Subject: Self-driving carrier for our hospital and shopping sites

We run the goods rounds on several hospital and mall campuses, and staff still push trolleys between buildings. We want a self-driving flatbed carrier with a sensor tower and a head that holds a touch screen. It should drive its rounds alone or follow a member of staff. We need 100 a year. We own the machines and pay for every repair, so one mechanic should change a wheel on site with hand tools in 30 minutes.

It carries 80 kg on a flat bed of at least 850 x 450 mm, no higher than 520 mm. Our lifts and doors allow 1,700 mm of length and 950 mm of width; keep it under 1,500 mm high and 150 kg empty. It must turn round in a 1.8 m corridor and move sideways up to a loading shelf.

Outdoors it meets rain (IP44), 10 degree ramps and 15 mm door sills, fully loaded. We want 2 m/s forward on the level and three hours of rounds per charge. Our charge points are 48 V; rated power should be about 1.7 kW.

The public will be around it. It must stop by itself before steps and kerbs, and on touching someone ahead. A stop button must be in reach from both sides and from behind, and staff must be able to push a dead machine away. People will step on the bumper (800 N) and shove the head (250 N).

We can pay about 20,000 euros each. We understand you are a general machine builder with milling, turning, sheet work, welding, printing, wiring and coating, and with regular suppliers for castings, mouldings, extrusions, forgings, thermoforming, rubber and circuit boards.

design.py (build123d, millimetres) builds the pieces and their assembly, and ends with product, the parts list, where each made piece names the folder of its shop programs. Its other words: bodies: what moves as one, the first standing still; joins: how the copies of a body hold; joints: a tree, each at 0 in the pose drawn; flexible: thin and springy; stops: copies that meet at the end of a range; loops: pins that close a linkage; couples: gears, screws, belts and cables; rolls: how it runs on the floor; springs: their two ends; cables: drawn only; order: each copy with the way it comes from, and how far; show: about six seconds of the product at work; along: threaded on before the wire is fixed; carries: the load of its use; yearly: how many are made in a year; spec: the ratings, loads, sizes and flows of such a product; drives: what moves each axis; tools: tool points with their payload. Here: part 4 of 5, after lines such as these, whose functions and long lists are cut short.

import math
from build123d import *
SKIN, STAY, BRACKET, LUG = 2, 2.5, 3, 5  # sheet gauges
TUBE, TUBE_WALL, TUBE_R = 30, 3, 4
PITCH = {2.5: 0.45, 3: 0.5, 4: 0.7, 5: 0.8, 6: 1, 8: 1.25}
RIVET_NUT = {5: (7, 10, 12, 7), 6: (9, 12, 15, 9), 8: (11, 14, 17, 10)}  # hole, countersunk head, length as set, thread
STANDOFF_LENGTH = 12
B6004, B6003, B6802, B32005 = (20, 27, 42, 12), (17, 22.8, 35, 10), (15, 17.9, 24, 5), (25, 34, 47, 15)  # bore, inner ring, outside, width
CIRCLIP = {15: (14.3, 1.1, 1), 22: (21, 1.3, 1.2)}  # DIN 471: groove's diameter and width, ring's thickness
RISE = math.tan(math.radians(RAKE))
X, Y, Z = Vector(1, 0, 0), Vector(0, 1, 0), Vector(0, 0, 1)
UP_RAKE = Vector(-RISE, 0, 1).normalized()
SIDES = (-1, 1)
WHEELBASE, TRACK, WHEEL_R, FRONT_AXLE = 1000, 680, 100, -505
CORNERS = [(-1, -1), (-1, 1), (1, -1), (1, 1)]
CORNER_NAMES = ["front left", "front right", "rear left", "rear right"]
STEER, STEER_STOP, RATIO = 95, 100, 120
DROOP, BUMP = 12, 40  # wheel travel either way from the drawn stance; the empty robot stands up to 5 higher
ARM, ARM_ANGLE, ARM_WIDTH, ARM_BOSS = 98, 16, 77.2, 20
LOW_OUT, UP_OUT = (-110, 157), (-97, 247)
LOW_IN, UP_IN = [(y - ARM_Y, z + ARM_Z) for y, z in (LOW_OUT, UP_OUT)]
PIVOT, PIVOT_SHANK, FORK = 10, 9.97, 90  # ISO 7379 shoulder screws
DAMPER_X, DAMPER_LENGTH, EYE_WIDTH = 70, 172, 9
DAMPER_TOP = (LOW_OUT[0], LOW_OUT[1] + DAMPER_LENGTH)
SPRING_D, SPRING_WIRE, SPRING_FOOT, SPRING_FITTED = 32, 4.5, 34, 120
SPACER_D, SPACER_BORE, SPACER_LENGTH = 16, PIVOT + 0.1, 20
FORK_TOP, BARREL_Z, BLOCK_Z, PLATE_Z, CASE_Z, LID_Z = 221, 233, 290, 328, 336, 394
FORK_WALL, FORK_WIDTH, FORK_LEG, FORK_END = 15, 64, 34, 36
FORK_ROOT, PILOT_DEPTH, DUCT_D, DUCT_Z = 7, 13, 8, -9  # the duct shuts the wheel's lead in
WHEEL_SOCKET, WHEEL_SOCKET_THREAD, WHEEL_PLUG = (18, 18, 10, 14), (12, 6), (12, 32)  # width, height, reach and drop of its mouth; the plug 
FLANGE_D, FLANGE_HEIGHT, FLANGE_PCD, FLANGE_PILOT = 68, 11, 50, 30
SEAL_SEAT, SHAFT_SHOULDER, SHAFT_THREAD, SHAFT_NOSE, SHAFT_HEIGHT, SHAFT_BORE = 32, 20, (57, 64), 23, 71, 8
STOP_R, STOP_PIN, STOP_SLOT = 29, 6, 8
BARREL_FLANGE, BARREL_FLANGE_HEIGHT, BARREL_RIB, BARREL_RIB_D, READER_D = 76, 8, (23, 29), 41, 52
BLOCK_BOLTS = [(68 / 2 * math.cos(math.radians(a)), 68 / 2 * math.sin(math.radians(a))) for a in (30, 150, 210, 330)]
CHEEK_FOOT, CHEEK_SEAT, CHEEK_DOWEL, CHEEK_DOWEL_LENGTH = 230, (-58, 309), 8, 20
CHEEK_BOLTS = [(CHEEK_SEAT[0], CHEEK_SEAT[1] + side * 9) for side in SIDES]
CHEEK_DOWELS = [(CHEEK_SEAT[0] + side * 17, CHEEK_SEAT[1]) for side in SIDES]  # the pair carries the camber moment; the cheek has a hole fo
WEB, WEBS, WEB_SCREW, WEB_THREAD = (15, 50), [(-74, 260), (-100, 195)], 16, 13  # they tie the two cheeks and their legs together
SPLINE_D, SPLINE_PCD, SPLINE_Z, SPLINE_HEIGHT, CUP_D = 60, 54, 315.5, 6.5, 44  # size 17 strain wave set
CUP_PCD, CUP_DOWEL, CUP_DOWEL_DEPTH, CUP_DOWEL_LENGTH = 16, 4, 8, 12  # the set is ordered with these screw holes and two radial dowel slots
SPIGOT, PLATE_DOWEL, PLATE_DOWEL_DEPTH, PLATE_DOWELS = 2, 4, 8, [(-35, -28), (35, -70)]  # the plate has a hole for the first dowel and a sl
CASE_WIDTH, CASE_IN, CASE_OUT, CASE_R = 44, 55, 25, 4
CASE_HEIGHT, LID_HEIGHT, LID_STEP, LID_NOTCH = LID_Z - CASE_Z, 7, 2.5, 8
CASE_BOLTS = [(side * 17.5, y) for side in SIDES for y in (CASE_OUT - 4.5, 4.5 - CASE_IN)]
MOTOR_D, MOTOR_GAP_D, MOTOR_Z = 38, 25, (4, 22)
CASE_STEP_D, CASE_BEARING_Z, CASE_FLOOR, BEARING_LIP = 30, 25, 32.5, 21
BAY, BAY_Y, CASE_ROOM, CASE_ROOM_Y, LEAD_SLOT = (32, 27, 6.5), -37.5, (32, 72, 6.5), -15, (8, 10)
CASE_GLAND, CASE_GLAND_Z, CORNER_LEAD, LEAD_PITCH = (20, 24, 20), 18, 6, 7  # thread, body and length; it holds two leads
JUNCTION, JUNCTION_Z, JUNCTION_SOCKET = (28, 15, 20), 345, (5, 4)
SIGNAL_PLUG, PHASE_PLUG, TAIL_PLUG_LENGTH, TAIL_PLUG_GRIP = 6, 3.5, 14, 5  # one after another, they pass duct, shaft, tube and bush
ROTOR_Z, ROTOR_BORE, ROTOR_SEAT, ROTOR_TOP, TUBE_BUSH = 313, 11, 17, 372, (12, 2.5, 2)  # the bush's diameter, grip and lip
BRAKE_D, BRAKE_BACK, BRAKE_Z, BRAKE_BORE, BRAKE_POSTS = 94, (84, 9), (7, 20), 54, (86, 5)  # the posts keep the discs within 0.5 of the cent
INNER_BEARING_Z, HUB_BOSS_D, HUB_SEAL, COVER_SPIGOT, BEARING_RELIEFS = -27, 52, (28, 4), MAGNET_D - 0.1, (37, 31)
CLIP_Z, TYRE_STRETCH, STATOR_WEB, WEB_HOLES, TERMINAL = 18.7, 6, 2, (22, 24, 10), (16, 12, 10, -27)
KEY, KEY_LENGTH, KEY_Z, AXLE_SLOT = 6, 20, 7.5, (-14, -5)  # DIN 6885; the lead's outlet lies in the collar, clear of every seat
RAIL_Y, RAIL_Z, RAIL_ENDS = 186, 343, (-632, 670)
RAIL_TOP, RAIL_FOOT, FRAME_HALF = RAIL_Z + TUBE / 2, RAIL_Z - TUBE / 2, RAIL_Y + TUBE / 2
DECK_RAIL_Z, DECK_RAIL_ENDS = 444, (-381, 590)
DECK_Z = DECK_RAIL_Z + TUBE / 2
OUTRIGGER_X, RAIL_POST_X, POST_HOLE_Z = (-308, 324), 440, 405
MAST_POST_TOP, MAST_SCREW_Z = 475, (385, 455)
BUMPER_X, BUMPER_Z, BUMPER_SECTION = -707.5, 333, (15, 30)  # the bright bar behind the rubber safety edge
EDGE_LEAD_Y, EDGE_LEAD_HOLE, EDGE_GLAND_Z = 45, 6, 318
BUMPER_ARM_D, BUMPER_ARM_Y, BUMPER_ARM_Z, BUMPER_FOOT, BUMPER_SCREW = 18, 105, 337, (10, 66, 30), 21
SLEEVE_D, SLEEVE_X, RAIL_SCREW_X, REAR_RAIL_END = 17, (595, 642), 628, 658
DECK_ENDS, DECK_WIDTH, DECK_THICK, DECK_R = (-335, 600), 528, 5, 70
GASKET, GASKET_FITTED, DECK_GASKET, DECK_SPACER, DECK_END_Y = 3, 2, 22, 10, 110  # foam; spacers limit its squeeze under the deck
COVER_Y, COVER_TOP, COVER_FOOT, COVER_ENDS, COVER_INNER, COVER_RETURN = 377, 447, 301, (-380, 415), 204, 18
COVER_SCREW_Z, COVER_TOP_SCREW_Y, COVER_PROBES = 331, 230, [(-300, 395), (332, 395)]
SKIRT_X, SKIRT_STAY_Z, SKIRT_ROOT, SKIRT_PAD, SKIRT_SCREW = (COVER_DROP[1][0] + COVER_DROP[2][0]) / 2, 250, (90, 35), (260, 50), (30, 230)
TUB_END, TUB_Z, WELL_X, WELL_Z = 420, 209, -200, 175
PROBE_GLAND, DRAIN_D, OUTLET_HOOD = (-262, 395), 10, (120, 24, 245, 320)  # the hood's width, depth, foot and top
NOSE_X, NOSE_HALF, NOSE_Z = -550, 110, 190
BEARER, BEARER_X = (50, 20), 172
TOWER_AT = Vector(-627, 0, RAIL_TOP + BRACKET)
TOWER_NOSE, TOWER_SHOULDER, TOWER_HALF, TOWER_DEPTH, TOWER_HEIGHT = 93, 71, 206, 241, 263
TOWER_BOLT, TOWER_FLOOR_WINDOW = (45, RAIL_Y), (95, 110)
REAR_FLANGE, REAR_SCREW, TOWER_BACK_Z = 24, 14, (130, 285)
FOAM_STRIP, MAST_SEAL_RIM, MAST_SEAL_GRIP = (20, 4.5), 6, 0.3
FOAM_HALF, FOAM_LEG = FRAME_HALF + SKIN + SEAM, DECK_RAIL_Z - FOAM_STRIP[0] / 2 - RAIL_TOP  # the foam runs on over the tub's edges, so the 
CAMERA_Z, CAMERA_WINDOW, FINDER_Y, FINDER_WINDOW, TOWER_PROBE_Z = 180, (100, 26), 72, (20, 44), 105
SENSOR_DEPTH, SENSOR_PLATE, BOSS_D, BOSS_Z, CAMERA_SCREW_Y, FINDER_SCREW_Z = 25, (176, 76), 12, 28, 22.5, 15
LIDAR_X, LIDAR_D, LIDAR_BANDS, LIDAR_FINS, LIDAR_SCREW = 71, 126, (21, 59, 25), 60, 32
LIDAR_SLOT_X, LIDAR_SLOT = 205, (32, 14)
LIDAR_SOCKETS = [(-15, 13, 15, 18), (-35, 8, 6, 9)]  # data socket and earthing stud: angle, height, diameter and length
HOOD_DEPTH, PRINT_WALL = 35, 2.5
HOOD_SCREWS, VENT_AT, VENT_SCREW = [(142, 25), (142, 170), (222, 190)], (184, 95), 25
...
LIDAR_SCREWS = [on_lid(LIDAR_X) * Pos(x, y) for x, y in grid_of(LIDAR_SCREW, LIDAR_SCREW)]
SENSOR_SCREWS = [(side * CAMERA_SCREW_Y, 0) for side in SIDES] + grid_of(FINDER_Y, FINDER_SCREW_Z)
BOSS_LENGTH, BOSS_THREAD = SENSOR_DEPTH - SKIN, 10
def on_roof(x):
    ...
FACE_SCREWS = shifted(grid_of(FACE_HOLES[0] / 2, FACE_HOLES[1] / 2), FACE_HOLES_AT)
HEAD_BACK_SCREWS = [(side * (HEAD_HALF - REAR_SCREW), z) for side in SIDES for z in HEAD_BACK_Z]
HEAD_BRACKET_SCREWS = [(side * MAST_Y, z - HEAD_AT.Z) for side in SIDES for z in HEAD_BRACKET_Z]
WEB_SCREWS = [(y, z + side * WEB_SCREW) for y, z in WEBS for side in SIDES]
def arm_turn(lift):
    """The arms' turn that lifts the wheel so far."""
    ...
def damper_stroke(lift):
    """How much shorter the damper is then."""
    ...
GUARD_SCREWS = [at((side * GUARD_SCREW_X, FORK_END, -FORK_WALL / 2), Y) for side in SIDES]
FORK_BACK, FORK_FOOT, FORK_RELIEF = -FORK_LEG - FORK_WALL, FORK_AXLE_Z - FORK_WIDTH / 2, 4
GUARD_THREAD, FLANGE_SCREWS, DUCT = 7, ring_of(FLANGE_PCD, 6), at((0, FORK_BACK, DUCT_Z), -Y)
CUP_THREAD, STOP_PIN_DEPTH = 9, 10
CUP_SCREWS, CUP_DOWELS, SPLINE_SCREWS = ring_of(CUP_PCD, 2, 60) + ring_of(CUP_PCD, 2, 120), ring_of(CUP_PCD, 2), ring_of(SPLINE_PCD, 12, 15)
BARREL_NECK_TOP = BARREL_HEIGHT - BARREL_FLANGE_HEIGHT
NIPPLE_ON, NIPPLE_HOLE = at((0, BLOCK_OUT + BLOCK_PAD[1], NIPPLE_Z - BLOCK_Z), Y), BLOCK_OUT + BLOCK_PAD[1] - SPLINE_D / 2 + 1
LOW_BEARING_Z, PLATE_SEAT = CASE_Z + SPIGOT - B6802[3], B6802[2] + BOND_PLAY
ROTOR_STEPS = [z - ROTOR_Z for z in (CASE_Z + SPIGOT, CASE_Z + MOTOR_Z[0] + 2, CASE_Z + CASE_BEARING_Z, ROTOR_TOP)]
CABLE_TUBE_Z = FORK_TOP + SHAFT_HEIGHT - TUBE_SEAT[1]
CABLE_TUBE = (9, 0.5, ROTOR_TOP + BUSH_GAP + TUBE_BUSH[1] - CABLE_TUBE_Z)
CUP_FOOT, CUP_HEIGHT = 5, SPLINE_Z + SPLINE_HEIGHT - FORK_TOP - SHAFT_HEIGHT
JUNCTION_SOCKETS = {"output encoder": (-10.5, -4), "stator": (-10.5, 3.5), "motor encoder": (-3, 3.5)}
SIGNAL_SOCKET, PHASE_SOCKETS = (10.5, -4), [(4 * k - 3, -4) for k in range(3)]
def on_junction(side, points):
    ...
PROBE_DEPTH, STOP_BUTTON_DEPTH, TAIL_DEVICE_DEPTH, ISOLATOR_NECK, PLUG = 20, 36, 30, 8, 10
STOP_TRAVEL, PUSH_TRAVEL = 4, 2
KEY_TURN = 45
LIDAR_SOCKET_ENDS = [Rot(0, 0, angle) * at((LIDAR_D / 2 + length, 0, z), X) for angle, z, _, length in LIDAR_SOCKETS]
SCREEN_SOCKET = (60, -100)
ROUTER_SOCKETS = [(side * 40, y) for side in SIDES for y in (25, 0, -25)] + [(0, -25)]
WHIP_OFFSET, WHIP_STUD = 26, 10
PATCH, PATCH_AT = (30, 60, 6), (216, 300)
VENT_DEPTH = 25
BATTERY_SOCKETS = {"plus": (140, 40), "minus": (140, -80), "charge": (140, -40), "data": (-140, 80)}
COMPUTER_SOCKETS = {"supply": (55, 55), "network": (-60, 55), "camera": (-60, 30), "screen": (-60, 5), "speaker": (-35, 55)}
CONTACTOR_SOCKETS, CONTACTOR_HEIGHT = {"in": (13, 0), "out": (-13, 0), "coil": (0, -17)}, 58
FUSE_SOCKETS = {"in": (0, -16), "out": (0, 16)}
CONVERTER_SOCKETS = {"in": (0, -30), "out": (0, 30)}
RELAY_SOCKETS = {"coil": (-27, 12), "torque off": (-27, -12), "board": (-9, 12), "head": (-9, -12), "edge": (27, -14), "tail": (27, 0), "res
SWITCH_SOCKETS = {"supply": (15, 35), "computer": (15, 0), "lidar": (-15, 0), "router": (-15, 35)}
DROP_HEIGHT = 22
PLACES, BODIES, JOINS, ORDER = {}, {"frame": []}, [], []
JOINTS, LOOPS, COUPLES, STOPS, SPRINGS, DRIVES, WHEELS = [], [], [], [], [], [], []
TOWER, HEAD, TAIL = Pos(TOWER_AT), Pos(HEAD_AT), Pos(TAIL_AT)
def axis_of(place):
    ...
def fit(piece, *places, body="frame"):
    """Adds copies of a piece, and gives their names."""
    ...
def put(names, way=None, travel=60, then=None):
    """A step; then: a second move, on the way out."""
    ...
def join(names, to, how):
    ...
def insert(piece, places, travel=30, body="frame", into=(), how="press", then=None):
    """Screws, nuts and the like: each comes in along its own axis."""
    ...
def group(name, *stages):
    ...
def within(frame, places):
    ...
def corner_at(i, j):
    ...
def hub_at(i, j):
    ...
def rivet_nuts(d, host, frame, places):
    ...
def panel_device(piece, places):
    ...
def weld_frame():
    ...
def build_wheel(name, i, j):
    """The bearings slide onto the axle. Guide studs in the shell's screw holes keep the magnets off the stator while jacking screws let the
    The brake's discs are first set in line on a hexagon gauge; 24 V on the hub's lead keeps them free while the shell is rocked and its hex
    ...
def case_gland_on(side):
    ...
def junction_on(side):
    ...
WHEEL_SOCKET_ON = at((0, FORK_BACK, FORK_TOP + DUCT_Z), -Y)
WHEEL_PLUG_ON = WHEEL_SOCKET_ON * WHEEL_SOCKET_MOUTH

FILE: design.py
def build_steering(name, i, j):
    corner, out, side = corner_at(i, j), Y * j, -i * j
    upright, fork, rotor = f"{name} upright", f"{name} fork", f"{name} rotor"

    def part(piece, z, body=upright, y=0):
        return fit(piece, corner * Pos(0, y, z), body=body)

    def screws(piece, points, z, travel, body=upright, way=Z):
        return insert(piece, within(corner, spots(points, z, way)), travel, body)

    def bearing(piece, z, shaft, body, seat):
        return join(part(f"{piece} inner ring", z, body), shaft, "press") + join(part(f"{piece} outer ring", z), seat, "press")

    bracket, shaft, barrel = part("Wheel bracket", FORK_TOP, fork), part("Steering shaft", FORK_TOP, fork), part("Front barrel" if i < 0 else "Rear barrel", BARREL_Z)
    hand = "A" if side > 0 else "B"
    block, plate, case, spindle = part("Steering block", BLOCK_Z), part("Motor plate", PLATE_Z), part(f"Motor case {hand}", CASE_Z), part("Rotor shaft", ROTOR_Z, rotor)
    stator, magnet = join(part("Steering stator", CASE_Z + MOTOR_Z[0]), case, "glue"), join(part("Steering rotor", ROTOR_Z + ROTOR_STEPS[1], rotor), spindle, "glue")
    generator, cup, tube = join(part("Wave generator", SPLINE_Z, rotor), spindle, "press"), part("Flexspline", FORK_TOP + SHAFT_HEIGHT, fork), join(part("Cable tube", CABLE_TUBE_Z, fork), shaft, "glue")
    housing = group(f"{name} barrel", put(barrel), put(bearing("Steering bearing", FORK_TOP + SHAFT_SHOULDER, shaft, fork, barrel), -Z, 30), put(join(part("Steering seal", BARREL_Z), barrel, "press"), -Z, 20))
    # Both rotor bearings are pressed on by their inner rings while the shaft is free; their outer rings then only slide into plate and case
    lower = join(part("Rotor bearing inner ring", LOW_BEARING_Z, rotor), spindle, "press") + join(part("Rotor bearing outer ring", LOW_BEARING_Z), plate, "glue")
    upper = join(part("Rotor bearing inner ring", CASE_Z + CASE_BEARING_Z, rotor), spindle, "press") + part("Rotor bearing outer ring", CASE_Z + CASE_BEARING_Z)
    armature = group(f"{name} rotor shaft", put(spindle), put(lower, -Z, 30), put(magnet, Z, 40), put(upper, Z, 20))
    motor = group(f"{name} motor", put(plate), put(armature, Z, 30), put(generator, -Z, 25), put(part("Rotor circlip", SPLINE_Z - CIRCLIP[B6802[0]][2], rotor), -Z, 10))
    junction = join(fit(f"Junction {hand}", corner * junction_on(side), body=upright), case, "glue")
    cased_stator = group(f"{name} motor case", put(case), put(stator, -Z, 30), put(join(part("Encoder head", CASE_Z + CASE_FLOOR, y=-16.5), case, "glue"), Z, 40),
                         put(junction, Z, 60), insert("Case gland", [corner * case_gland_on(side)], 15, upright))
    # The socket's tails go through the duct while the pilot bore is open, and straight up the steering axis as the bracket goes on; they come out the same way
    wired = group(f"{name} wheel bracket", put(bracket), insert("Wheel socket", [corner * WHEEL_SOCKET_ON], 15, fork))
    stages = [put(shaft), insert("Stop pin", [corner * Pos(0, -STOP_R, FORK_TOP + FLANGE_HEIGHT - STOP_PIN_DEPTH)], 15, fork, shaft), put(housing, Z, 80),
              put(bearing("Steering bearing", BARREL_Z + BARREL_RIB[1], shaft, fork, barrel), Z, 50), put(part("Locknut", BARREL_Z + BARREL_RIB[1] + B32005[3], fork), Z, 30),
              put(join(part("Output encoder ring", FORK_TOP + SHAFT_THREAD[1], fork), shaft, "glue"), Z, 30), put(join(part("Output encoder reader", BARREL_Z + BARREL_NECK_TOP), barrel, "glue"), Z, 20),
              put(block, Z, 20), insert("Plate dowel", within(corner, spots(PLATE_DOWELS, PLATE_Z - PLATE_DOWEL_DEPTH)), 20, upright, block),
              insert("Cup dowel", within(corner, spots(CUP_DOWELS, FORK_TOP + SHAFT_HEIGHT - CUP_DOWEL_DEPTH)), 50, fork, shaft),
              put(cup, Z, 50), screws("Gear screw", CUP_SCREWS, FORK_TOP + SHAFT_HEIGHT + CUP_FOOT, 50, fork), put(part("Circular spline", SPLINE_Z), Z, 20),
              screws("Gear screw", SPLINE_SCREWS, SPLINE_Z + SPLINE_HEIGHT, 25), put(tube, Z, 80), put(motor, Z, 70), screws("Plate screw", BLOCK_BOLTS, CASE_Z, 50),
              put(part("Wave washer", CASE_Z + CASE_BEARING_Z + B6802[3]), Z, 20), put(cased_stator, Z, 70), put(join(part("Motor encoder ring", CASE_Z + CASE_FLOOR + 0.5, rotor), spindle, "glue"), Z, 40),
              put(join(part("Tube bush", CABLE_TUBE_Z + CABLE_TUBE[2], fork), tube, "glue"), Z, 30), put(wired, -Z, 20), screws("Flange screw", FLANGE_SCREWS, FORK_TOP - FORK_WALL, 30, fork, -Z),
              *[insert(piece, within(corner * junction_on(side), on_junction(side, points)), 40, upright, junction) for piece, points in (("Signal plug", [SIGNAL_SOCKET]), ("Phase plug", PHASE_SOCKETS))],
              put(part("Motor lid", LID_Z), Z, 20), screws("Case screw", CASE_BOLTS, LID_Z + LID_HEIGHT - LID_STEP, 75), insert("Grease nipple", [corner * Pos(0, 0, BLOCK_Z) * NIPPLE_ON], 15, upright),
              insert("Cheek dowel", [corner * at((way * (FORK / 2 - CHEEK_DOWEL_LENGTH), y, z), X * way) for way in SIDES for y, z in CHEEK_DOWELS], 25, upright, block)]
    for way in SIDES:
        stages.append(put(fit("Cheek", corner * at((way * (FORK - LUG) / 2 - LUG / 2, 0, 0), X), body=upright), X * way * j, 20))
        stages.append(insert("Cheek screw", [corner * at((way * FORK / 2, y, z), X * way) for y, z in CHEEK_BOLTS], 25, upright))
    stages += [put([web for y, z in WEBS for web in part("Cheek web", z, y=y)], -out), insert("Web screw", [corner * at((way * FORK / 2, y, z), X * way) for way in SIDES for y, z in WEB_SCREWS], 20, upright)]
    leg = behind(hub_at(i, j), FORK_LEG + FORK_WALL)
    stages += [put(build_wheel(name, i, j), out, 120), insert("Axle washer", [leg], 30, fork), insert("Axle nut", [leg * Pos(0, 0, 3)], 30, fork), insert("Wheel plug", [corner * WHEEL_PLUG_ON], 10, fork, then=-out * 20)]
    if i < 0:
        stages.append(put(fit("Guard plate", corner * at((0, FORK_END, FORK_TOP - FORK_WALL / 2), Y, -X), body=fork), out, 20))
        stages.append(insert("Guard screw", [corner * Pos(0, BRACKET, FORK_TOP) * screw for screw in GUARD_SCREWS], 15, fork))
    origin = tuple((corner * Pos(0, 0, FORK_TOP)).position)
    JOINTS.extend([{"name": f"{name} steering", "type": "hinge", "on": upright, "moves": fork, "at": origin, "axis": [0, 0, 1], "range": [-STEER, STEER]},
                   {"name": rotor, "type": "hinge", "on": upright, "moves": rotor, "at": origin, "axis": [0, 0, 1]},
                   {"name": f"{name} wheel", "type": "hinge", "on": fork, "moves": f"{name} wheel", "at": tuple(hub_at(i, j).position), "axis": [0, -1, 0]}])
    COUPLES.append({"follows": rotor, "drive": f"{name} steering", "ratio": -RATIO, "between": generator + cup, "unit": True})
    DRIVES.append({"joint": f"{name} steering", "by": stator + magnet, "rated": 21, "peak": 54, "speed": 180, "brake": False})
    return group(f"{name} corner", *stages)


def hang_corner(name, i, j):
    corner, out, side = corner_at(i, j), Y * j, i * j
    upright, lower, upper, rod, tube = (f"{name} {link}" for link in ("upright", "lower arm", "upper arm", "damper rod", "damper body"))

    def point(pivot, x=0):
        return tuple((corner * Pos(x, *pivot)).position)

    def hinge(joint, on, moves, pivot, **more):
        JOINTS.append({"name": f"{name} {joint}", "type": "hinge", "on": on, "moves": moves, "at": point(pivot), "axis": [j, 0, 0], **more})

    def pin(piece, pivot, body, head=FORK / 2, length=FORK):
        start = corner * at((side * head, *pivot), X * side)
        return insert(piece, [start], length + 20, body) + insert("Pivot nut", [behind(start, length)], 15, body)

    def arm(body, pivot):
        place = corner * Pos(0, *pivot) * Rot(-ARM_ANGLE, 0, 0)
        link = fit("Suspension arm", place, body=body)
        return group(body, put(link), insert("Bush", [place * at((way * ARM_WIDTH / 2, y, 0), X * way) for way in SIDES for y in (0, ARM)], 15, body, link))

    foot, top = corner * Pos(side * DAMPER_X, *LOW_OUT), corner * Pos(side * DAMPER_X, *DAMPER_TOP)
    damper = fit("Damper body", foot, body=tube) + fit("Damper rod", top, body=rod)
    spring = fit("Spring", foot * Pos(0, 0, SPRING_FOOT))
    seat = fit("Spring seat", foot * Pos(0, 0, SPRING_FOOT + SPRING_FITTED) * Rot(0, 0, -90), body=rod)
    coil_over = group(f"{name} coil-over", put(damper), put(spring, Z, 160), put(seat, -Z, 1.5, out * 40))
    low, high = arm_turn(-DROOP), arm_turn(BUMP)
    hinge("suspension", "frame", lower, LOW_IN, range=[low, high], holds_by="load")
    hinge("lower outer pivot", lower, upright, LOW_OUT, range=[-high, -low])
    hinge("upper inner pivot", "frame", upper, UP_IN, range=[low, high])
    hinge("damper eye", "frame", rod, DAMPER_TOP)
    JOINTS.append({"name": f"{name} damper", "type": "slide", "on": rod, "moves": tube, "at": point(DAMPER_TOP, side * DAMPER_X), "axis": [0, 0, 1], "range": [damper_stroke(-DROOP), damper_stroke(BUMP)]})
    LOOPS.extend([{"between": [upper, upright], "at": point(UP_OUT), "axis": [1, 0, 0]}, {"between": [tube, upright], "at": point(LOW_OUT, side * DAMPER_X), "axis": [1, 0, 0]}])
    STOPS.extend({"joint": f"{name} suspension", "at": end, "between": damper} for end in (low, high))
    SPRINGS.append({"copy": spring[0], "from": [tube, tuple((foot * Pos(0, 0, SPRING_FOOT)).position)], "to": [rod, tuple((foot * Pos(0, 0, SPRING_FOOT + SPRING_FITTED)).position)]})
    return [put(arm(lower, LOW_IN), out), pin("Pivot screw", LOW_IN, "frame"), put(arm(upper, UP_IN), out, 80), pin("Pivot screw", UP_IN, "frame"),
            put(build_steering(name, i, j), out), pin("Pivot screw", UP_OUT, upright), put(coil_over, -Z, 60),
            pin("Damper screw", DAMPER_TOP, "frame", DAMPER_X + PIVOT / 2 + LUG, PIVOT + 2 * LUG),
            put(fit("Damper spacer", corner * at((side * FORK / 2, *LOW_OUT), X * side), body=upright), -Z, 30),
            pin("Long pivot screw", LOW_OUT, upright, FORK / 2 + SPACER_LENGTH + PIVOT, FORK + SPACER_LENGTH + PIVOT)]


FRONT_SHELF, REAR_SHELF = Pos(FRONT_SHELF_AT + Z * SHELF_THICK), Pos(REAR_SHELF_AT + Z * SHELF_THICK)
BOARD_Z = STANDOFF_LENGTH - SHELF_THICK
BATTERY_ON, COMPUTER_ON, CHASSIS_BOARD_ON = Pos(0, 0, BATTERY_Z), FRONT_SHELF * Pos(*COMPUTER_AT), FRONT_SHELF * Pos(*CHASSIS_BOARD_AT, BOARD_Z)
CONTACTOR_ON, FUSE_ON, CONVERTER_ON, RELAY_ON = (REAR_SHELF * Pos(*spot) for spot in (CONTACTOR_AT, FUSE_AT, CONVERTER_AT, RELAY_AT))
POWER_BOARD_ON, SWITCH_ON = REAR_SHELF * Pos(*POWER_BOARD_AT, BOARD_Z), Pos(*SWITCH_AT, NOSE_Z + SKIN)
DRIVES_ON = [drive_on(i, j * FRAME_HALF, -Y * j) for i, j in CORNERS]


def fit_shelf(piece, top, devices, screws, board, feet):
    shelf = fit(piece, top * Pos(0, 0, -SHELF_THICK))
    standoffs = join(fit("Board standoff", *within(top, spots(feet, -SHELF_THICK))), shelf, "press")
    return group(piece, put(shelf), put(standoffs, -Z, 20), put([name for device in (*devices, board) for name in fit(*device)], Z, 20),
                 insert("Equipment screw", within(top, spots(screws, FLANGE_THICK)), 15), insert("Board screw", within(top, spots(feet, BOARD_Z + BOARD_THICK)), 15))


def glands(places):
    return insert("Gland", places, 15) + insert("Gland nut", [behind(place, SKIN) for place in places], 45, then=Z * 100)


def on_sheet(piece, places, screw, screws, travel=20, then=None):
    """Units, and their screws from behind the sheet."""
    return insert(piece, places, travel, then=then) + insert(screw, [spot for place in places for spot in through(place, screws)], 15)


def plugs_on(place, sockets):
    return within(place, spots(sockets, -WALL_SOCKET[1], -Z))


def build_tub():
    floor = fit("Tub floor", Location())
    nose = join(fit("Nose box", Location()), floor, "weld")
    front = fit_shelf("Front shelf", FRONT_SHELF, [("Computer", COMPUTER_ON)], FRONT_SHELF_SCREWS, ("Chassis board", CHASSIS_BOARD_ON), CHASSIS_BOARD_FEET)
    rear = fit_shelf("Rear shelf", REAR_SHELF, [("Contactor", CONTACTOR_ON), ("Main fuse", FUSE_ON), ("Converter", CONVERTER_ON), ("Safety relay", RELAY_ON)], REAR_SHELF_SCREWS, ("Power board", POWER_BOARD_ON), POWER_BOARD_FEET)
    bearers = join(fit("Battery bearer", *[Pos(side * BEARER_X, 0, TUB_Z + SKIN) * Rot(0, 0, 90 - 90 * side) for side in SIDES]), floor, "weld")
    walls = []
    for side in SIDES:
        wall = join(fit("Tub side", Pos(0, side * (FRAME_HALF + SKIN / 2) - SKIN / 2)), floor, "weld")
        nuts = insert("Cover nut", [at((x, side * FRAME_HALF, z), -Y * side) for x, z in SKIRT_SCREWS], 10, into=wall)
        walls.append(put(group(wall[0], put(wall), nuts), Y * side))
    return group("tub", put(floor), put(bearers, Z, 30), put(nose, -X), put(join(fit("Outlet hood", Location()), floor, "weld"), X), *walls,
                 insert("Drain valve", DRAINS, 15, into=floor, how="snap"), insert("Drain valve", [NOSE_DRAIN], 15, into=nose, how="snap"), glands([EDGE_GLAND, THERMAL_GLAND]),
                 *[rivet_nuts(6, bearer, frame, BEARER_NUTS) for bearer, frame in zip(bearers, PLACES["Battery bearer"])], insert("Filter mat", [behind(OUTLET, SKIN)], into=floor, how="glue"),
                 put(join(fit("Shelf standoff", *SHELF_FEET), floor, "press"), -Z, 20), put(front + rear, Z, 300), insert("Equipment screw", [foot * Pos(0, 0, STANDOFF_LENGTH + SHELF_THICK) for foot in SHELF_FEET], 15),
                 put(fit("Battery", BATTERY_ON), Z, 240), insert("Frame screw", spots(grid_of(*BATTERY_SCREW), BATTERY_Z + FLANGE_THICK), 20),
                 on_sheet("Network switch", [SWITCH_ON], "Equipment screw", SWITCH_SCREWS, 180), on_sheet("Drop sensor", [NOSE_DROP_ON], "Drop screw", DROP_SCREWS, 10, Z * 100),
                 on_sheet("Reserve battery", [RESERVE_ON], "Equipment screw", RESERVE_SCREWS, 260), on_sheet("Corner drive", DRIVES_ON, "Drive screw", DRIVE_SCREWS, 15, Z * 230),
                 on_sheet("Brake chopper", [CHOPPER_ON], "Drive screw", CHOPPER_SCREWS, 15, Z * 200))


SENSOR_PLATE_ON, LIDAR_ON = TOWER * at((SENSOR_DEPTH, 0, CAMERA_Z), X), TOWER * on_lid(LIDAR_X)
VENTS = [TOWER * behind(on_wall(side, *VENT_AT), SKIN) for side in SIDES]


def build_tower():
    shell, lid, floor, bracket = fit("Tower shell", TOWER), fit("Tower lid", TOWER), fit("Tower floor", TOWER), fit("Lidar bracket", TOWER)
    sensors = group("sensors", put(fit("Sensor plate", SENSOR_PLATE_ON)),
                    put(fit("Depth camera", behind(SENSOR_PLATE_ON, 0)) + fit("Range finder", *[behind(SENSOR_PLATE_ON * Pos(side * FINDER_Y, 0), 0) for side in SIDES]), -X, 20),
                    insert("Board screw", within(SENSOR_PLATE_ON, spots(SENSOR_SCREWS, SKIN)), 15))
    mount = group("lidar bracket", put(bracket), insert("Bracket nut", [at((MAST_FRONT - STAY, side * MAST_Y, LIDAR_BRACKET_Z), -X) for side in SIDES], 10, into=bracket))
    lidar = fit("Lidar base", LIDAR_ON) + fit("Lidar window", LIDAR_ON * Pos(0, 0, LIDAR_BANDS[0])) + fit("Lidar cap", LIDAR_ON * Pos(0, 0, sum(LIDAR_BANDS[:2])))
    bosses = [(0, side * BOSS_Z) for side in SIDES]
    stages = [put(shell), insert("Cover nut", [TOWER * at((TOWER_DEPTH - SKIN, y, z), -X) for y, z in TOWER_BACK_SCREWS], 10, into=shell, then=Z * 200),
              insert("Sensor boss", within(SENSOR_PLATE_ON, spots(bosses, -BOSS_LENGTH)), into=shell, how="weld"), put(join(floor, shell, "weld"), -Z), put(join(lid, shell, "weld"), Z),
              insert("Mast seal", [TOWER * on_lid(MAST_X - TOWER_AT.X, side * MAST_Y) for side in SIDES], into=lid, how="glue"), insert("Inlet filter", [TOWER * on_wall(1, *VENT_AT)], into=shell, how="glue"),
              insert("Lidar grommet", [TOWER * on_lid(LIDAR_SLOT_X)], into=lid, how="snap"), put(sensors, X, 240), insert("Equipment screw", within(SENSOR_PLATE_ON, spots(bosses, SKIN)), 15), panel_device("Probe", within(TOWER, TOWER_PROBES))]
    for side, vent, unit, hood in zip(SIDES, VENTS, ("Loudspeaker", "Fan"), ("Left hood", "Right hood")):
        stages += [insert(unit, [vent], 60), insert("Equipment screw", [TOWER * on_wall(side, VENT_AT[0] + k * VENT_SCREW, VENT_AT[1] + k * VENT_SCREW) for k in SIDES], 15),
                   put(fit(hood, TOWER * Pos(0, side * TOWER_HALF)), Y * side, 20), insert("Hood screw", [TOWER * behind(on_wall(side, x, z), SKIN) for x, z in HOOD_SCREWS], 50, then=X * 140)]
    return group("tower", *stages, put(mount, -UP_RAKE, 100), put(lidar, UP_RAKE, 20), insert("Lidar screw", [TOWER * behind(screw, SKIN + STAY) for screw in LIDAR_SCREWS], 20))


SCREEN_ON, ROUTER_ON = HEAD * on_roof(SCREEN_X) * Pos(0, 0, GASKET_FITTED), HEAD * at((SKIN, *FACE_HOLES_AT), X)
LEFT_STOP, RIGHT_STOP, RESET_ON, RELEASE_ON = (HEAD * on_wall(side, *spot, HEAD_HALF) for side, spot in ((-1, KNOB_AT), (1, KNOB_AT), (1, RESET_AT), (1, RELEASE_AT)))

HELICES = [HEAD * Pos(HELIX_AT[0], side * (HEAD_HALF + EAR_DEPTH / 2), HELIX_AT[1]) for side in SIDES]


def panel_button(name, place, pieces=("Stop button", "Stop knob"), travel=STOP_TRAVEL, kind="slide"):
    button = fit(pieces[0], place) + fit(pieces[1], place, body=name)
    JOINTS.append({"name": name, "type": kind, "on": "frame", "moves": name, "at": tuple(place.position), "axis": tuple(-axis_of(place)), "range": [0, travel], "holds_by": button})
    return put(button, axis_of(place), 50) + insert("Panel nut", [behind(place, SKIN)], 40)


def build_head():
    face, bracket = fit("Head face", HEAD), fit("Head bracket", HEAD)
    channel = group("head bracket", put(join(bracket, face, "weld")), insert("Bracket nut", [HEAD * at((MAST_FRONT - HEAD_AT.X - STAY, y, z), -X) for y, z in HEAD_BRACKET_SCREWS], 40, into=bracket))
    seal = insert("Head seal", [HEAD * behind(on_roof(HEAD_DEPTH - 1.5), SKIN) * Rot(0, 0, 90)], 10, into=face, how="glue")
    stages, ears = [put(face), put(channel, X + Z * RISE, 200)], []
    for side, name, helix in zip(SIDES, ("Left", "Right"), HELICES):
        panel, ear, base = fit(f"{name} head side", HEAD), fit(f"{name} ear", HEAD * Pos(0, side * HEAD_HALF)), HEAD * on_wall(side, *WHIP_AT, HEAD_HALF + EAR_DEPTH)
        whip = fit("Whip base", base) + fit("Whip", Pos(base.position + Y * side * WHIP_OFFSET))
        fitted = group(f"{name} ear", put(ear), put(join(fit("Helix antenna", helix), ear, "glue"), -Z, 130, -Y * side * 50), put(whip, Y * side, 20), insert("Whip nut", [behind(base, PRINT_WALL)], 40),
                       insert("Patch antenna", [HEAD * behind(on_wall(side, *PATCH_AT, HEAD_HALF + EAR_DEPTH), PRINT_WALL)], 40, into=ear, how="glue"))
        nuts = insert("Cover nut", [HEAD * at((HEAD_DEPTH - SKIN, side * (HEAD_HALF - REAR_SCREW), z), -X) for z in HEAD_BACK_Z], 10, into=panel)
        stages.append(put(group(f"{name} head side", put(join(panel, face + bracket, "weld")), nuts), Y * side, 140))
        ears += [put(fitted, Y * side, 20), insert("Hood screw", [HEAD * behind(on_wall(side, x, z, HEAD_HALF), SKIN) for x, z in EAR_SCREWS], 50, then=X * 140)]
    return group("head", *stages, seal, *ears, insert("Screen gasket", [HEAD * on_roof(SCREEN_X)], into=face, how="glue"), insert("Screen", [SCREEN_ON], 50), put(fit("Screen strap", SCREEN_ON), -UP_RAKE, 40),
                 insert("Equipment screw", within(SCREEN_ON, spots(grid_of(VESA / 2, VESA / 2), -SCREEN_BODY[2] - BRACKET, -Z)), 15),
                 put(fit("Router", ROUTER_ON), X, 60, X * 250 + Z * 60), insert("Face screw", [HEAD * on_front(y, z) for y, z in FACE_SCREWS], 10),
                 panel_button("head stop", LEFT_STOP), panel_button("right head stop", RIGHT_STOP),
                 panel_button("reset", RESET_ON, ("Push button", "Button cap"), PUSH_TRAVEL), panel_button("brake release", RELEASE_ON, ("Key switch", "Key barrel"), KEY_TURN, "hinge"))


def build_tail():
    top, isolator, buffers = fit("Tail top", TAIL), TAIL * on_tail(ISOLATOR_Y), within(TAIL, TAIL_BUFFERS)
    return group("tail", put(top), put(join(fit("Tail wall", TAIL), top, "weld"), X, 130), panel_device("Probe", [TAIL * on_tail(side * TAIL_PROBE_Y) for side in SIDES]),
                 put(fit("Isolator", isolator), -X, 50), insert("Panel nut", [isolator], 20), panel_device("Charge socket", [TAIL * on_tail(CHARGE_Y)]), panel_button("tail stop", TAIL * on_tail(TAIL_STOP_Y)),
                 on_sheet("Drop sensor", [TAIL * TAIL_DROP_ON], "Drop screw", DROP_SCREWS), insert("Buffer", buffers, 20), insert("Buffer nut", [behind(buffer, SKIN) for buffer in buffers], 20))


def dress_side(side, name):
    out, wall = Y * side, FRAME_HALF + SKIN

    def outside(points, y):
        return [at((x, side * y, z), out) for x, z in points]

    panel = fit(f"{name} side cover", Location())
    stay = join(fit("Skirt stay", Pos(SKIRT_X, 0) * Rot(0, 0, 90 - 90 * side)), panel, "glue")
    cover = group(f"{name} side cover", put(panel), put(stay, -out), panel_device("Probe", outside(COVER_PROBES, COVER_Y)))
    rail = group(f"{name} rear rail", put(fit("Rear rail", Pos(RAIL_POST_X, side * REAR_RAIL_ROOT, POST_HOLE_Z) * Rot(90 - 90 * side, 0, 0))),
                 put(fit("Rail sleeve", at((SLEEVE_X[0], side * REAR_RAIL_Y, POST_HOLE_Z), X, -out)), X, 70))
    return [put(fit("Flank", Pos(0, side * (FRAME_HALF + SKIN / 2) - SKIN / 2)), out, 15), insert("Cover screw", outside(FLANK_SCREWS, wall), 20), put(rail, out),
            insert("Frame screw", [at((RAIL_POST_X, side * (REAR_RAIL_ROOT - TUBE_WALL), POST_HOLE_Z), -out)], 20), insert("Sleeve screw", [at((RAIL_SCREW_X, side * (TAIL_HALF - SKIN), POST_HOLE_Z), -out)], 20),
            put(cover, out, 180), insert("Equipment screw", outside(SKIRT_SCREWS, wall + STAY), 15, then=-Z * 150), insert("Side screw", outside([(x, COVER_SCREW_Z) for x in OUTRIGGER_X], COVER_Y), 20),
            insert("Cover screw", spots([(x, side * COVER_TOP_SCREW_Y) for x in OUTRIGGER_X], COVER_TOP), 20)]


def build_bumper():
    frame = Pos(BUMPER_X, 0, BUMPER_Z)
    bar, feet = fit("Bumper", frame), fit("Bumper foot", *[Pos(RAIL_ENDS[0] - BUMPER_FOOT[0] / 2, side * BUMPER_ARM_Y, RAIL_Z) for side in SIDES])
    arms = fit("Bumper arm", *[at((BUMPER_X + BUMPER_SECTION[0] / 2, side * BUMPER_ARM_Y, BUMPER_ARM_Z), X) for side in SIDES])
    stays = [put(group(f"{arm} with foot", put([foot]), put(join([arm], [foot], "weld"), -X, 20)), X, 20) for arm, foot in zip(arms, feet)]
    return group("bumper", put(bar), *stays, insert("Bar screw", within(frame, BAR_SCREWS), 35), put(join(fit("Safety edge", frame), bar, "glue"), -X))


def outrigger_at(x, side):
    return Pos(x, 0) * Rot(0, 0, 90 - 90 * side)


def build_outrigger(x, side):
    frame = outrigger_at(x, side)
    (name,) = fit("Outrigger", frame)
    return group(name, put([name]), rivet_nuts(5, name, frame, OUTRIGGER_NUTS), insert("Drop sensor", [frame * SIDE_DROP_ON], 10, then=X * side * 40),
                 insert("Side drop screw", within(frame, SIDE_DROP_SCREWS), 15))


DECK_TOP = DECK_Z + GASKET_FITTED + DECK_THICK


def build_deck():
    under = DECK_Z + GASKET_FITTED
    deck = fit("Deck", Pos(0, 0, under))
    gasket = join(fit("Deck gasket", Pos(0, 0, under - GASKET)), deck, "glue")
    return group("deck", put(deck), put(gasket, -Z, 20), insert("Deck spacer", spots(DECK_RESTS, under, -Z), 20, into=gasket))


def build_robot():
    stages = [put(weld_frame())]
    for name, (i, j) in zip(CORNER_NAMES, CORNERS):
        stages += hang_corner(name, i, j)
    steering_plugs, wheel_plugs = zip(*[plugs_on(drive, DRIVE_SOCKETS.values()) for drive in DRIVES_ON])
    stages += [put(build_bumper(), -X), insert("Bumper screw", [at((RAIL_ENDS[0] + TUBE_WALL, y, RAIL_Z), X) for y in BUMPER_SCREW_Y], 50), put(build_tub(), -Z, 320),
               glands([at((PROBE_GLAND[0], side * (FRAME_HALF + SKIN), PROBE_GLAND[1]), Y * side) for side in SIDES]),
               insert("Steering plug", steering_plugs, 15), insert("Wall plug", [*wheel_plugs, *plugs_on(CHOPPER_ON, [CHOPPER_SOCKET])], 15)]
    for side in SIDES:
        stages += [insert("Tub screw", [at((x, side * (FRAME_HALF + SKIN), z), Y * side) for x, z in TUB_SCREWS], 20), *[put(build_outrigger(x, side), Y * side) for x in OUTRIGGER_X],
                   insert("Tub screw", [at((x, side * (FRAME_HALF + SKIN + BRACKET), z), Y * side) for x, z in OUTRIGGER_SCREWS], 20)]
    bulkhead, back = fit("Bulkhead", Location()), fit("Tower back", TOWER)
    sealed = TOWER_AT.X + TOWER_DEPTH + SKIN
    foam = insert("Foam strip", [at((sealed, 0, DECK_RAIL_Z), X)], into=back, how="glue")
    foam += insert("Foam leg", [at((sealed, side * (FOAM_HALF - FOAM_STRIP[0] / 2), RAIL_TOP + FOAM_LEG / 2), X, Z) for side in SIDES], into=back, how="glue")
    stages += [put(fit("Rear floor", Pos(0, 0, RAIL_TOP)), X, 350), put(group("bulkhead", put(bulkhead), insert("Entry plate", [ENTRY_ON], into=bulkhead, how="snap")), Z, 120),
               insert("Tub screw", spots(REAR_FLOOR_SCREWS[:2], RAIL_TOP + 2 * SKIN), 130), insert("Tub screw", spots(REAR_FLOOR_SCREWS[2:], RAIL_TOP + SKIN), 20),
               on_sheet("Brake resistor", [RESISTOR_ON], "Equipment screw", RESISTOR_SCREWS, 200), put(fit("Mast", *[Pos(MAST_X, side * MAST_Y, MAST_Z[0]) for side in SIDES]), -X),
               insert("Frame screw", [at((MAST_FRONT + MAST[0] - MAST[2], side * MAST_Y, z), -X) for side in SIDES for z in MAST_SCREW_Z], 60),
               put(build_tower(), Z, 700), insert("Tower screw", spots([(TOWER_BOLT_X, side * TOWER_BOLT[1]) for side in SIDES], TOWER_AT.Z), 30), insert("Tub screw", within(TOWER, spots(TOWER_FLOOR_SCREWS)), 150, then=X * 100),
               put(build_head(), Z, 220), insert("Mast screw", [at((MAST_FRONT + MAST[2], side * MAST_Y, z), X) for side in SIDES for z in (LIDAR_BRACKET_Z, *HEAD_BRACKET_Z)], 55),
               put(fit("Head back", HEAD), -Z, DRIP_LIP, X * 30), put(group("tower back", put(back), foam), Z, 130),
               insert("Back screw", [HEAD * at((HEAD_DEPTH + SKIN, y, z), X) for y, z in HEAD_BACK_SCREWS] + [TOWER * at((TOWER_DEPTH + SKIN, y, z), X) for y, z in TOWER_BACK_SCREWS], 15),
               put(build_tail(), Z, 220), insert("Cover screw", within(TAIL, spots(TAIL_SCREWS, TAIL_HEIGHT)), 20), *dress_side(-1, "Left"), *dress_side(1, "Right"),
               put(build_deck(), Z), insert("Deck screw", spots(DECK_SCREWS, DECK_TOP), 25)]
    ORDER.extend(step for stage in stages for step in stage)


build_robot()


# ---- Harness
# Rails
#   48 V, 60 A: battery > 70 A main fuse > isolator > contactor > power board (10 mm2). Each corner drive has a 20 A fuse and one hybrid cable (2 x 2.5 mm2, logic supply, CAN, torque off twice, brake release).
#   Each drive takes 15 A at most, which gives peak torque up to 1.9 m/s, and gives back 7 A at most. Above 56 V the chopper (30 A fuse) puts that into the 2 ohm resistor; downhill speed is then held to 1 m/s.
#   48 V, 4 A: from ahead of the contactor > 5 A fuse on the power board > converter, the drives' logic, the reserve battery's charger, and the precharge relay with its 33 ohm PTC.
#   24 V, 4.2 A: reserve battery > 7.5 A fuse > release relay on the power board > the drives' release inputs. The relay's coil has a 0.5 A fuse.
#   12 V, 10 A: converter > chassis board > computer (5 A, with CAN in the same lead), network switch (3 A), safety relay, fan and sensors (2 A).
#   5 V from each corner drive for its encoders; 3.3 V on the chassis board; PoE from the switch for lidar and router; USB from the computer for camera and screen.
#   Charging, 10 A, from a charger outside (no mains on board): charge socket > the battery's own fused charge port, which gives no current back.
# Loads and inputs
#   Hub motor (20 A peak), its Hall sensors, its encoder and its brake (24 V): corner drive, axis 1 and brake output > wall plug (M14) > wheel lead > junction under the motor lid > the wheel socket's tails > wheel plug > stator.
#   The tails are three PTFE phase cores and a braid of nine signal cores, each with a plug. They lie loose in the steering axis, at under 2 degrees to it at full lock, and are renewed with the socket.
#   Steering motor (8 A peak), motor encoder and output encoder: corner drive, axis 2 > steering plug (M12) > steering lead > junction, where their three plugs sit.
#   The safety relay drops for any of three stop buttons (two channels in series), for the bumper's safety edge (8k2 loop, so also for a broken lead), and for the brake resistor's thermal switch.
#   Its outputs feed the drives' two torque-off inputs, the precharge relay and the contactor's coil, so a stop leaves the bus dead and the brakes shut; a chopper that fails short is cut off after 50 s, at 120 C.
#   The relay arms only when the reset button is pressed and let go, with the contactor's mirror contact and the release relay's breaking contact in that loop. The controller can drop it (ENABLE), and closes the contactor (MAIN).
#   Brake release: the key switch's two contacts lie on either side of the release relay's coil, so one stuck contact or shorted core frees nothing. The coil returns through a third contact of each stop button
#   (by through terminals of the safety relay), so any stop button shuts the brakes again. The controller reads the release line (RELEASE_SENSE); while it is live, it stops on the motors and won't drive.
#   Probes, range finders and drop sensors: the chassis board's RS-485 bus, biased to 0.3 V at rest, in five chains. Fan: its transistor there. Loudspeaker: computer. Antennas: router.
# Stopping before a drop; the brakes give 800 N, and the distances hold for 200 kg down 10 degrees, with 0.08 s of lag
#   Ahead and astern the drop sensors watch the ground 1.2 m beyond the tyres. On them alone the robot runs at 1.8 m/s at most, and stops in 0.85 m.
#   Full speed is allowed only forward, and only while the tilted lidar finds ground 3 m ahead; with a scan's delay the robot then stops in 2 m.
#   Sideways it creeps at 0.3 m/s and stops in 0.05 m; a drop sensor in each outrigger watches the ground to 0.16 m beyond where the tyres stand.

CABLES = []


def run(d, *corners, body="frame"):
    """Straight runs from corner to corner, with bends of a little over three diameters."""
    corners = [Vector(corner) for corner in corners]
    ways = [(b - a).normalized() for a, b in zip(corners, corners[1:])]
    points = [(corners[0], ways[0])]
    for corner, a, b in zip(corners[1:], ways, ways[1:]):
        half, radius = math.radians(a.get_angle(b)) / 2, 3.05 * d
        reach = radius * math.tan(half)
        points += [(corner - a * reach, a), (corner + (b - a).normalized() * radius * (1 / math.cos(half) - 1), (a + b).normalized()), (corner + b * reach, b)]
    return [[body, tuple(point), tuple(way)] for point, way in points + [(corners[-1], ways[-1])]]


def cable(d, *runs, finish="black rubber"):
    CABLES.append({"d": d, "finish": finish, "through": [point for points in runs for point in points]})


def lead(d, *corners, body="frame", finish="black rubber"):
    cable(d, run(d, *corners, body=body), finish=finish)


def local(place, x=0, y=0, z=0):
    return (place * Pos(x, y, z)).position


def terminals(place, points, height):
    return {name: local(place, x, y, height) for name, (x, y) in points.items()}


def rise(terminal, z):
    return [terminal, Vector(terminal.X, terminal.Y, z)]


def span(d, start, end, z, *turns, finish="black rubber"):
    """Up from one terminal, level at z past turns (x, y), and down to the other."""
    lead(d, *rise(start, z), *[(x, y, z) for x, y in turns], *rise(end, z)[::-1], finish=finish)


def plug(place, depth, reach=32, x=0, y=0):
    """Into the back of a panel device."""
    return [local(place, x, y, -depth - reach), local(place, x, y, -depth)]


def lay_corner(name, i, j, plugs):
    corner, hub, side, upright, fork, d = corner_at(i, j), hub_at(i, j), -i * j, f"{name} upright", f"{name} fork", CORNER_LEAD
    entry, duct, bight, crown = CASE_Z + CASE_GLAND_Z, FORK_TOP + DUCT_Z, CASE_WIDTH / 2 + CASE_GLAND[2] + 20, LID_Z - 6
    wheel_y, steering_y, axle_end = BAY_Y - LEAD_PITCH / 2, BAY_Y + LEAD_PITCH / 2, AXLE_SLOT[0] - 10

    def socket_at(point, height):
        return tuple(local(junction_on(1), *point, JUNCTION[2] + height))

    def seen(*points):
        """In the corner, with x toward the gland."""
        return [local(corner, side * x, y, z) for x, y, z in points]

    for start, y in zip(plugs, (steering_y, wheel_y)):  # each lead hangs free from plug to gland, with slack for the wheel's travel
        end, (foot,) = local(start, z=WALL_PLUG[1]), seen((bight, y, entry - 68))
        sag = Vector((2 * end.X + foot.X) / 3, end.Y + (foot.Y - end.Y) * 0.75, end.Z - 14)
        cable(d, [["frame", tuple(end), tuple(axis_of(start))], ["frame", tuple(sag), (i, 0.6 * j, -0.1)]], run(d, *seen((bight, y, entry - 40), (bight, y, entry), (JUNCTION[0] - BAY[0] / 2, y, entry)), body=upright))
    for size, point, x, y in ((3, SIGNAL_SOCKET, 1.9, 0), *[(1.9, point, *spot) for point, spot in zip(PHASE_SOCKETS, ((-2.4, 0), (-0.7, 1.9), (-0.7, -1.9)))]):
        start = socket_at(point, TAIL_PLUG_LENGTH - TAIL_PLUG_GRIP)
        cable(size, run(size, *seen(start, (*start[:2], crown + 1.5 * y), (x, y, crown + 1.5 * y), (x, y, ROTOR_TOP - 10)), body=upright),
              run(size, *seen((x, y, BLOCK_Z - 50), (x, y, duct - y), (x, FORK_BACK + WHEEL_SOCKET_THREAD[1], duct - y)), body=fork))
    # The sheath ends inside the axle; its cores, in a glass-silk sleeve, bend out through the slot to the stator's terminal block
    top = local(WHEEL_PLUG_ON, z=WHEEL_PLUG[1])
    lead(d, *seen(tuple(top), (0, top.Y, top.Z - 9), (0, -94, 127), (0, -94, WHEEL_R), (0, axle_end, WHEEL_R)), body=fork)
    for size, unit, finish, *way in ((2, "output encoder", "black rubber", (2, -24, BARREL_Z + BARREL_NECK_TOP + 4), (2, -24, 304), (2, -48.5, 312), (2, -48.5, 377)),
                                     (2.5, "stator", "red rubber", (2.4, -MOTOR_D / 2, CASE_Z + 6), (2.4, -27.5, CASE_Z + 6), (2.4, -27.5, 377)),
                                     (2, "motor encoder", "black rubber", (-5, -16.5, CASE_Z + CASE_FLOOR + 5), (-5, -16.5, 381))):
        socket = socket_at(JUNCTION_SOCKETS[unit], JUNCTION_SOCKET[1])
        lead(size, *seen(*way, (*socket[:2], way[-1][2]), socket), body=upright, finish=finish)
    (hole_x, hole_y, _), (width, depth, _, block_y), level, head = WEB_HOLES, TERMINAL, -8.5, HUB_BOSS_D / 2 + 2.5
    for size, *way in ((4, (0, 0.9, axle_end), (0, 0.9, level), (0, block_y + depth / 2, level)),
                       (2, (-hole_x, -hole_y, BRAKE_Z[0]), (-hole_x, -hole_y, level), (-width / 2, -hole_y, level)),
                       (2, (head, -3.5, level), (head, -hole_y, level), (width / 2, -hole_y, level))):
        lead(size, *[local(hub, *point) for point in way], body=fork, finish="red rubber")

def lay_harness():
    battery, computer = terminals(BATTERY_ON, BATTERY_SOCKETS, BATTERY[2] + PLUG), terminals(COMPUTER_ON, COMPUTER_SOCKETS, COMPUTER[2] + PLUG)
    contactor, fuse = terminals(CONTACTOR_ON, CONTACTOR_SOCKETS, CONTACTOR_HEIGHT + PLUG), terminals(FUSE_ON, FUSE_SOCKETS, FUSE[2] + PLUG)
    converter, relay = terminals(CONVERTER_ON, CONVERTER_SOCKETS, CONVERTER[2] + PLUG), terminals(RELAY_ON, RELAY_SOCKETS, RELAY[2] + PLUG)
    power, chassis = terminals(POWER_BOARD_ON, POWER_PLUGS, BOARD_THICK), terminals(CHASSIS_BOARD_ON, CHASSIS_PLUGS, BOARD_THICK)
    switch, router = terminals(SWITCH_ON, SWITCH_SOCKETS, SWITCH[2] + PLUG), [local(ROUTER_ON, x, y, ROUTER[2] + PLUG) for x, y in ROUTER_SOCKETS]
    over, panel, mast_top, red, yellow = DECK_Z - 16, TAIL_AT.Z + TAIL_PANEL_Z, MAST_Z[1] + 60, "red rubber", "yellow rubber"
    isolator, studs = TAIL * on_tail(ISOLATOR_Y), SKIN + ISOLATOR_BODY[1] + PLUG

    # 48 V
    span(6, battery["plus"], fuse["in"], over, finish=red)
    lead(6, *rise(fuse["out"], panel), *plug(isolator, studs, 296, -ISOLATOR_STUD), finish=red)
    lead(6, *rise(contactor["in"] - X * 2, panel), *plug(isolator, studs, 296, ISOLATOR_STUD), finish=red)
    span(6, contactor["out"], power["battery"] + Y * POLE_PITCH / 2, 330, (220, 60), (220, -60), finish=red)
    span(6, battery["minus"], power["battery"] - Y * POLE_PITCH / 2, over)
    span(3, contactor["in"] + X * 3.5, power["logic"], 312, (280, 80), finish=red)
    lead(7, *rise(battery["charge"], over), (290, CHARGE_Y, over), *plug(TAIL * on_tail(CHARGE_Y), TAIL_DEVICE_DEPTH, 320))
    span(5, power["converter"], converter["in"], 305)

    # Braking energy and brake release
    lead(6, *rise(power["chopper"], CHOPPER_AT[1]), local(CHOPPER_ON, *CHOPPER_INLET, CHOPPER[2] + PLUG), finish=red)
    (start,), end = plugs_on(CHOPPER_ON, [CHOPPER_SOCKET]), Vector(RESISTOR_X - RESISTOR[0] / 2, CHOPPER_AT[0] - CHOPPER_SOCKET[0], RAIL_Z)
    lead(6, local(start, z=WALL_PLUG[1]), local(start, z=WALL_PLUG[1] + 20), end - X * 20, end)
    span(4, power["reserve"], local(RESERVE_ON, *RESERVE_SOCKET, RESERVE[2] + PLUG), 378, (330, -145), finish=red)
    lead(5, *rise(power["buttons"], 372), (200, 22, 372), (200, 22, 432), (-250, 22, 432), (-385 + 45, 78, 432), (-340, 78, 312), (MAST_X, MAST_Y - 7, 312), (MAST_X, MAST_Y - 7, mast_top - 30),
         *plug(RESET_ON, STOP_BUTTON_DEPTH, 45, -4))
    lead(4, *plug(RESET_ON, STOP_BUTTON_DEPTH, 20, 4)[::-1], *plug(RELEASE_ON, STOP_BUTTON_DEPTH, 20))

    # Corners
    level = DRIVE_AT[1]
    inside = {"front left": (262, [(200, -162, 268), (-215, -162, 268), (-260, -130, level)], 31),
              "front right": (282, [(240, -180, 282), (-190, -180, 282), (-190, 105, level)], 56),
              "rear left": (345, [(310, -118, 345)], 43),
              "rear right": (360, [(310, 125, 360)], 36)}
    for name, (i, j), drive in zip(CORNER_NAMES, CORNERS, DRIVES_ON):
        height, turns, reach = inside[name]
        lead(8, *rise(power[name], height), *turns, local(drive, *DRIVE_INLET, DRIVE[2] + PLUG + reach), local(drive, *DRIVE_INLET, DRIVE[2] + PLUG))
        lay_corner(name, i, j, plugs_on(drive, DRIVE_SOCKETS.values()))

    # 12 V and the stop circuit
    span(6, converter["out"], chassis["supply"], 310, (300, 158), (-230, 158))
    span(5, chassis["computer"], computer["supply"], 285)
    span(4, chassis["switch"], switch["supply"], 258)
    span(4, power["link"], chassis["link"], 298, (290, -132), (-215, -132), (-215, 60))
    span(4, battery["data"], chassis["battery"], over)
    span(4, relay["coil"], contactor["coil"], 322)
    span(4, relay["torque off"], power["torque off"], 306)
    span(4, relay["board"], chassis["relay"], 345, (190, 140))
    lead(4, *rise(relay["tail"], panel), *plug(TAIL * on_tail(TAIL_STOP_Y), STOP_BUTTON_DEPTH, 295), finish=yellow)
    lead(4, *rise(relay["head"], 432), (-250, -15, 432), (-330, -88, 432), (-330, -88, 309), (-418, -88, 309), (MAST_X, -MAST_Y - 5, 335), (MAST_X, -MAST_Y - 5, mast_top + 20),
         *plug(LEFT_STOP, STOP_BUTTON_DEPTH, 50, 4), finish=yellow)
    lead(4, *plug(LEFT_STOP, STOP_BUTTON_DEPTH, 20, -4)[::-1], *plug(RIGHT_STOP, STOP_BUTTON_DEPTH, 20), finish=yellow)
    inlet, foot = EDGE_GLAND.position, Vector(BUMPER_X - BUMPER_SECTION[0] / 2, EDGE_LEAD_Y, BUMPER_Z)
    lead(4, *rise(relay["edge"], 420), (300, -30, 420), (-190, -25, 420), (-190, 30, 308), (-440, 38, 308), inlet + X * 40, inlet - X * 110, foot + X * 25, foot)
    inlet, end = THERMAL_GLAND.position, Vector(RESISTOR_X - RESISTOR[0] / 2, THERMAL_GLAND_AT[0], RAIL_Z)
    lead(4, *rise(relay["resistor"], inlet.Z), inlet - X * 40, inlet + X * 50, end - X * 25, end, finish=yellow)

    # Data
    blue = "blue rubber"
    span(5, computer["network"], switch["computer"], 288, finish=blue)
    socket, slot = LIDAR_ON * LIDAR_SOCKET_ENDS[0], TOWER * on_lid(LIDAR_SLOT_X)
    lead(4.5, *rise(switch["lidar"], 540), local(slot, z=-70), local(slot, z=LIDAR_SOCKETS[0][1]), local(socket, z=8), socket.position)
    lead(5, *rise(switch["router"], 262), (MAST_X, MAST_Y + 2, 335), (MAST_X, MAST_Y + 2, mast_top - 20), router[-1] + X * 50, router[-1], finish=blue)
    lead(5, *rise(computer["camera"], 300), (-500, -40, 300), (-500, -40, TOWER_AT.Z + CAMERA_Z), *plug(behind(SENSOR_PLATE_ON, 0), 0, 45))
    lead(5, *rise(computer["screen"], 290), (MAST_X, 5 - MAST_Y, 290), (MAST_X, 5 - MAST_Y, mast_top), *plug(SCREEN_ON, SCREEN_BODY[2] + PLUG, 30, *SCREEN_SOCKET))
    lead(3, *rise(computer["speaker"], 312), (-510, -15, 312), (-510, -15, 400), (-510, -120, TOWER_AT.Z + VENT_AT[1]), *plug(behind(VENTS[0], 0), VENT_DEPTH))
    lead(3, *rise(chassis["fan"], 304), (-400, 88, 304), (-500, 88, 304), (-500, 88, 395), local(VENTS[1], z=14) - Z * 60, local(VENTS[1], z=14) - Z * FAN / 2, finish=red)
    for side, (patch, helix, whip), antenna in zip(SIDES, (router[:3], router[3:6]), HELICES):
        stud = HEAD * on_wall(side, *WHIP_AT, HEAD_HALF + EAR_DEPTH)
        edge = local(HEAD * on_wall(side, PATCH_AT[0], PATCH_AT[1] - PATCH[1] / 2, HEAD_HALF + EAR_DEPTH), z=-PRINT_WALL - PATCH[2] / 2)
        lead(3, whip, whip + X * 50, (-490, side * 130, whip.Z), *plug(stud, WHIP_STUD, 80))
        lead(3, patch, patch + X * 50, (-490, side * 130, patch.Z), (edge.X, side * 160, edge.Z - 20), edge - Z * 20, edge)
        foot = local(antenna, z=-PLUG)
        lead(3, helix, helix + X * 50, (-490, side * 130, helix.Z), (foot.X + 6, side * 160, edge.Z - 26), (foot.X + 6, foot.Y, edge.Z - 26), foot - Z * 20, foot)

    # Sensor bus
    lead(3.5, *rise(chassis["drop"], 274), (-440, 16, 274), *plug(behind(NOSE_DROP_ON, 0), DROP_HEIGHT, 50, 0, 16))
    probes = [Pos(probe.position) * at((0, 0, 0), axis_of(probe), Z) for probe in within(TOWER, TOWER_PROBES[::-1])]
    finders = [at(local(SENSOR_PLATE_ON, side * FINDER_Y), -X, Z) for side in SIDES]
    chain = [(probe, PROBE_DEPTH) for probe in probes] + [(finder, 0) for finder in finders]
    lead(3.5, *rise(chassis["tower"], 290), (-400, 72, 290), (-515, 72, 290), (-515, 72, 430), *plug(*chain[0], x=-3))
    over_camera = [local(SENSOR_PLATE_ON, 0, 0, 26) + Z * 16]
    for a, b, (leaves, arrives, past) in zip(chain, chain[1:], ((3, 3, []), (-3, -3, []), (3, -3, []), (3, 3, over_camera))):
        lead(3.5, *plug(*a, 26, leaves)[::-1], *past, *plug(*b, 26, arrives))
    for side, name, turn_y in ((-1, "left", -100), (1, "right", 150)):
        first, second = (at((x, side * COVER_Y, z), Y * side, Z) for x, z in COVER_PROBES)
        lead(4, *rise(chassis[name], PROBE_GLAND[1]), (PROBE_GLAND[0], turn_y, PROBE_GLAND[1]), (PROBE_GLAND[0], side * 315, PROBE_GLAND[1]), *plug(first, PROBE_DEPTH, 40, 5))
        lead(4, *plug(first, PROBE_DEPTH, 22, -5)[::-1], *plug(second, PROBE_DEPTH, 22, -5))
        for end, probe, x in zip(SIDES, (first, second), OUTRIGGER_X):
            lead(3, *plug(probe, PROBE_DEPTH, 12, 0, 7 * side * end)[::-1], *plug(behind(outrigger_at(x, side) * SIDE_DROP_ON, 0), DROP_HEIGHT, 15))
    left, right = (TAIL * on_tail(side * TAIL_PROBE_Y) for side in SIDES)
    drop = behind(TAIL * TAIL_DROP_ON, 0)
    lead(4, *rise(chassis["tail"], TAIL_LEAD_Z), (500, TAIL_PROBE_Y, TAIL_LEAD_Z), *plug(drop, DROP_HEIGHT, 110, y=-5))
    lead(3.5, *plug(drop, DROP_HEIGHT, 36, y=5)[::-1], *plug(right, PROBE_DEPTH, 22, y=4))
    lead(4, *plug(right, PROBE_DEPTH, 45, y=-4)[::-1], (650, 100, 366), (650, -100, 366), *plug(left, PROBE_DEPTH))


lay_harness()


def copies(piece, shape):
    return [place * shape for place in PLACES[piece]]


def thread(male, d, start, end, pitch=None):
    return {"male": male, "d": d, "pitch": pitch or PITCH[d], "from": start, "to": end}


def tapped(d, depth, points, z=0):
    return [thread(False, d, (x, y, z), (x, y, z + depth)) for x, y in points]


def wall_threads(sockets):
    return [thread(True, size, (x, y, -WALL_SOCKET[1]), (x, y, -SKIN), 1) for size, (x, y) in sockets]


def rivet_thread(d):
    length, threaded = RIVET_NUT[d][2:]
    return tapped(d, threaded, [(0, 0)], -length)


def made(folder, material, finish, threads=None):
    return {"folder": folder, "material": material, "finish": finish} | ({"threads": threads} if threads else {})


def bought(name, material, finish, grams, threads=None):
    return {"bought": name, "material": material, "finish": finish, "grams": grams} | ({"threads": threads} if threads else {})


def steering(*angles):
    return {f"{name} steering": angle for name, angle in zip(CORNER_NAMES, angles)}


def over_stone(wheel=None):
    return {f"{name} suspension": arm_turn(25) * (name == wheel) for name in CORNER_NAMES}


STEEL, STRONG_STEEL, SHEET_STEEL, SHAFT_STEEL, SHEET_ALLOY, BAR_ALLOY = "mild steel S235", "structural steel S355", "steel DC01", "alloy steel 42CrMo4", "aluminium 5052-H32", "aluminium 6061-T6"
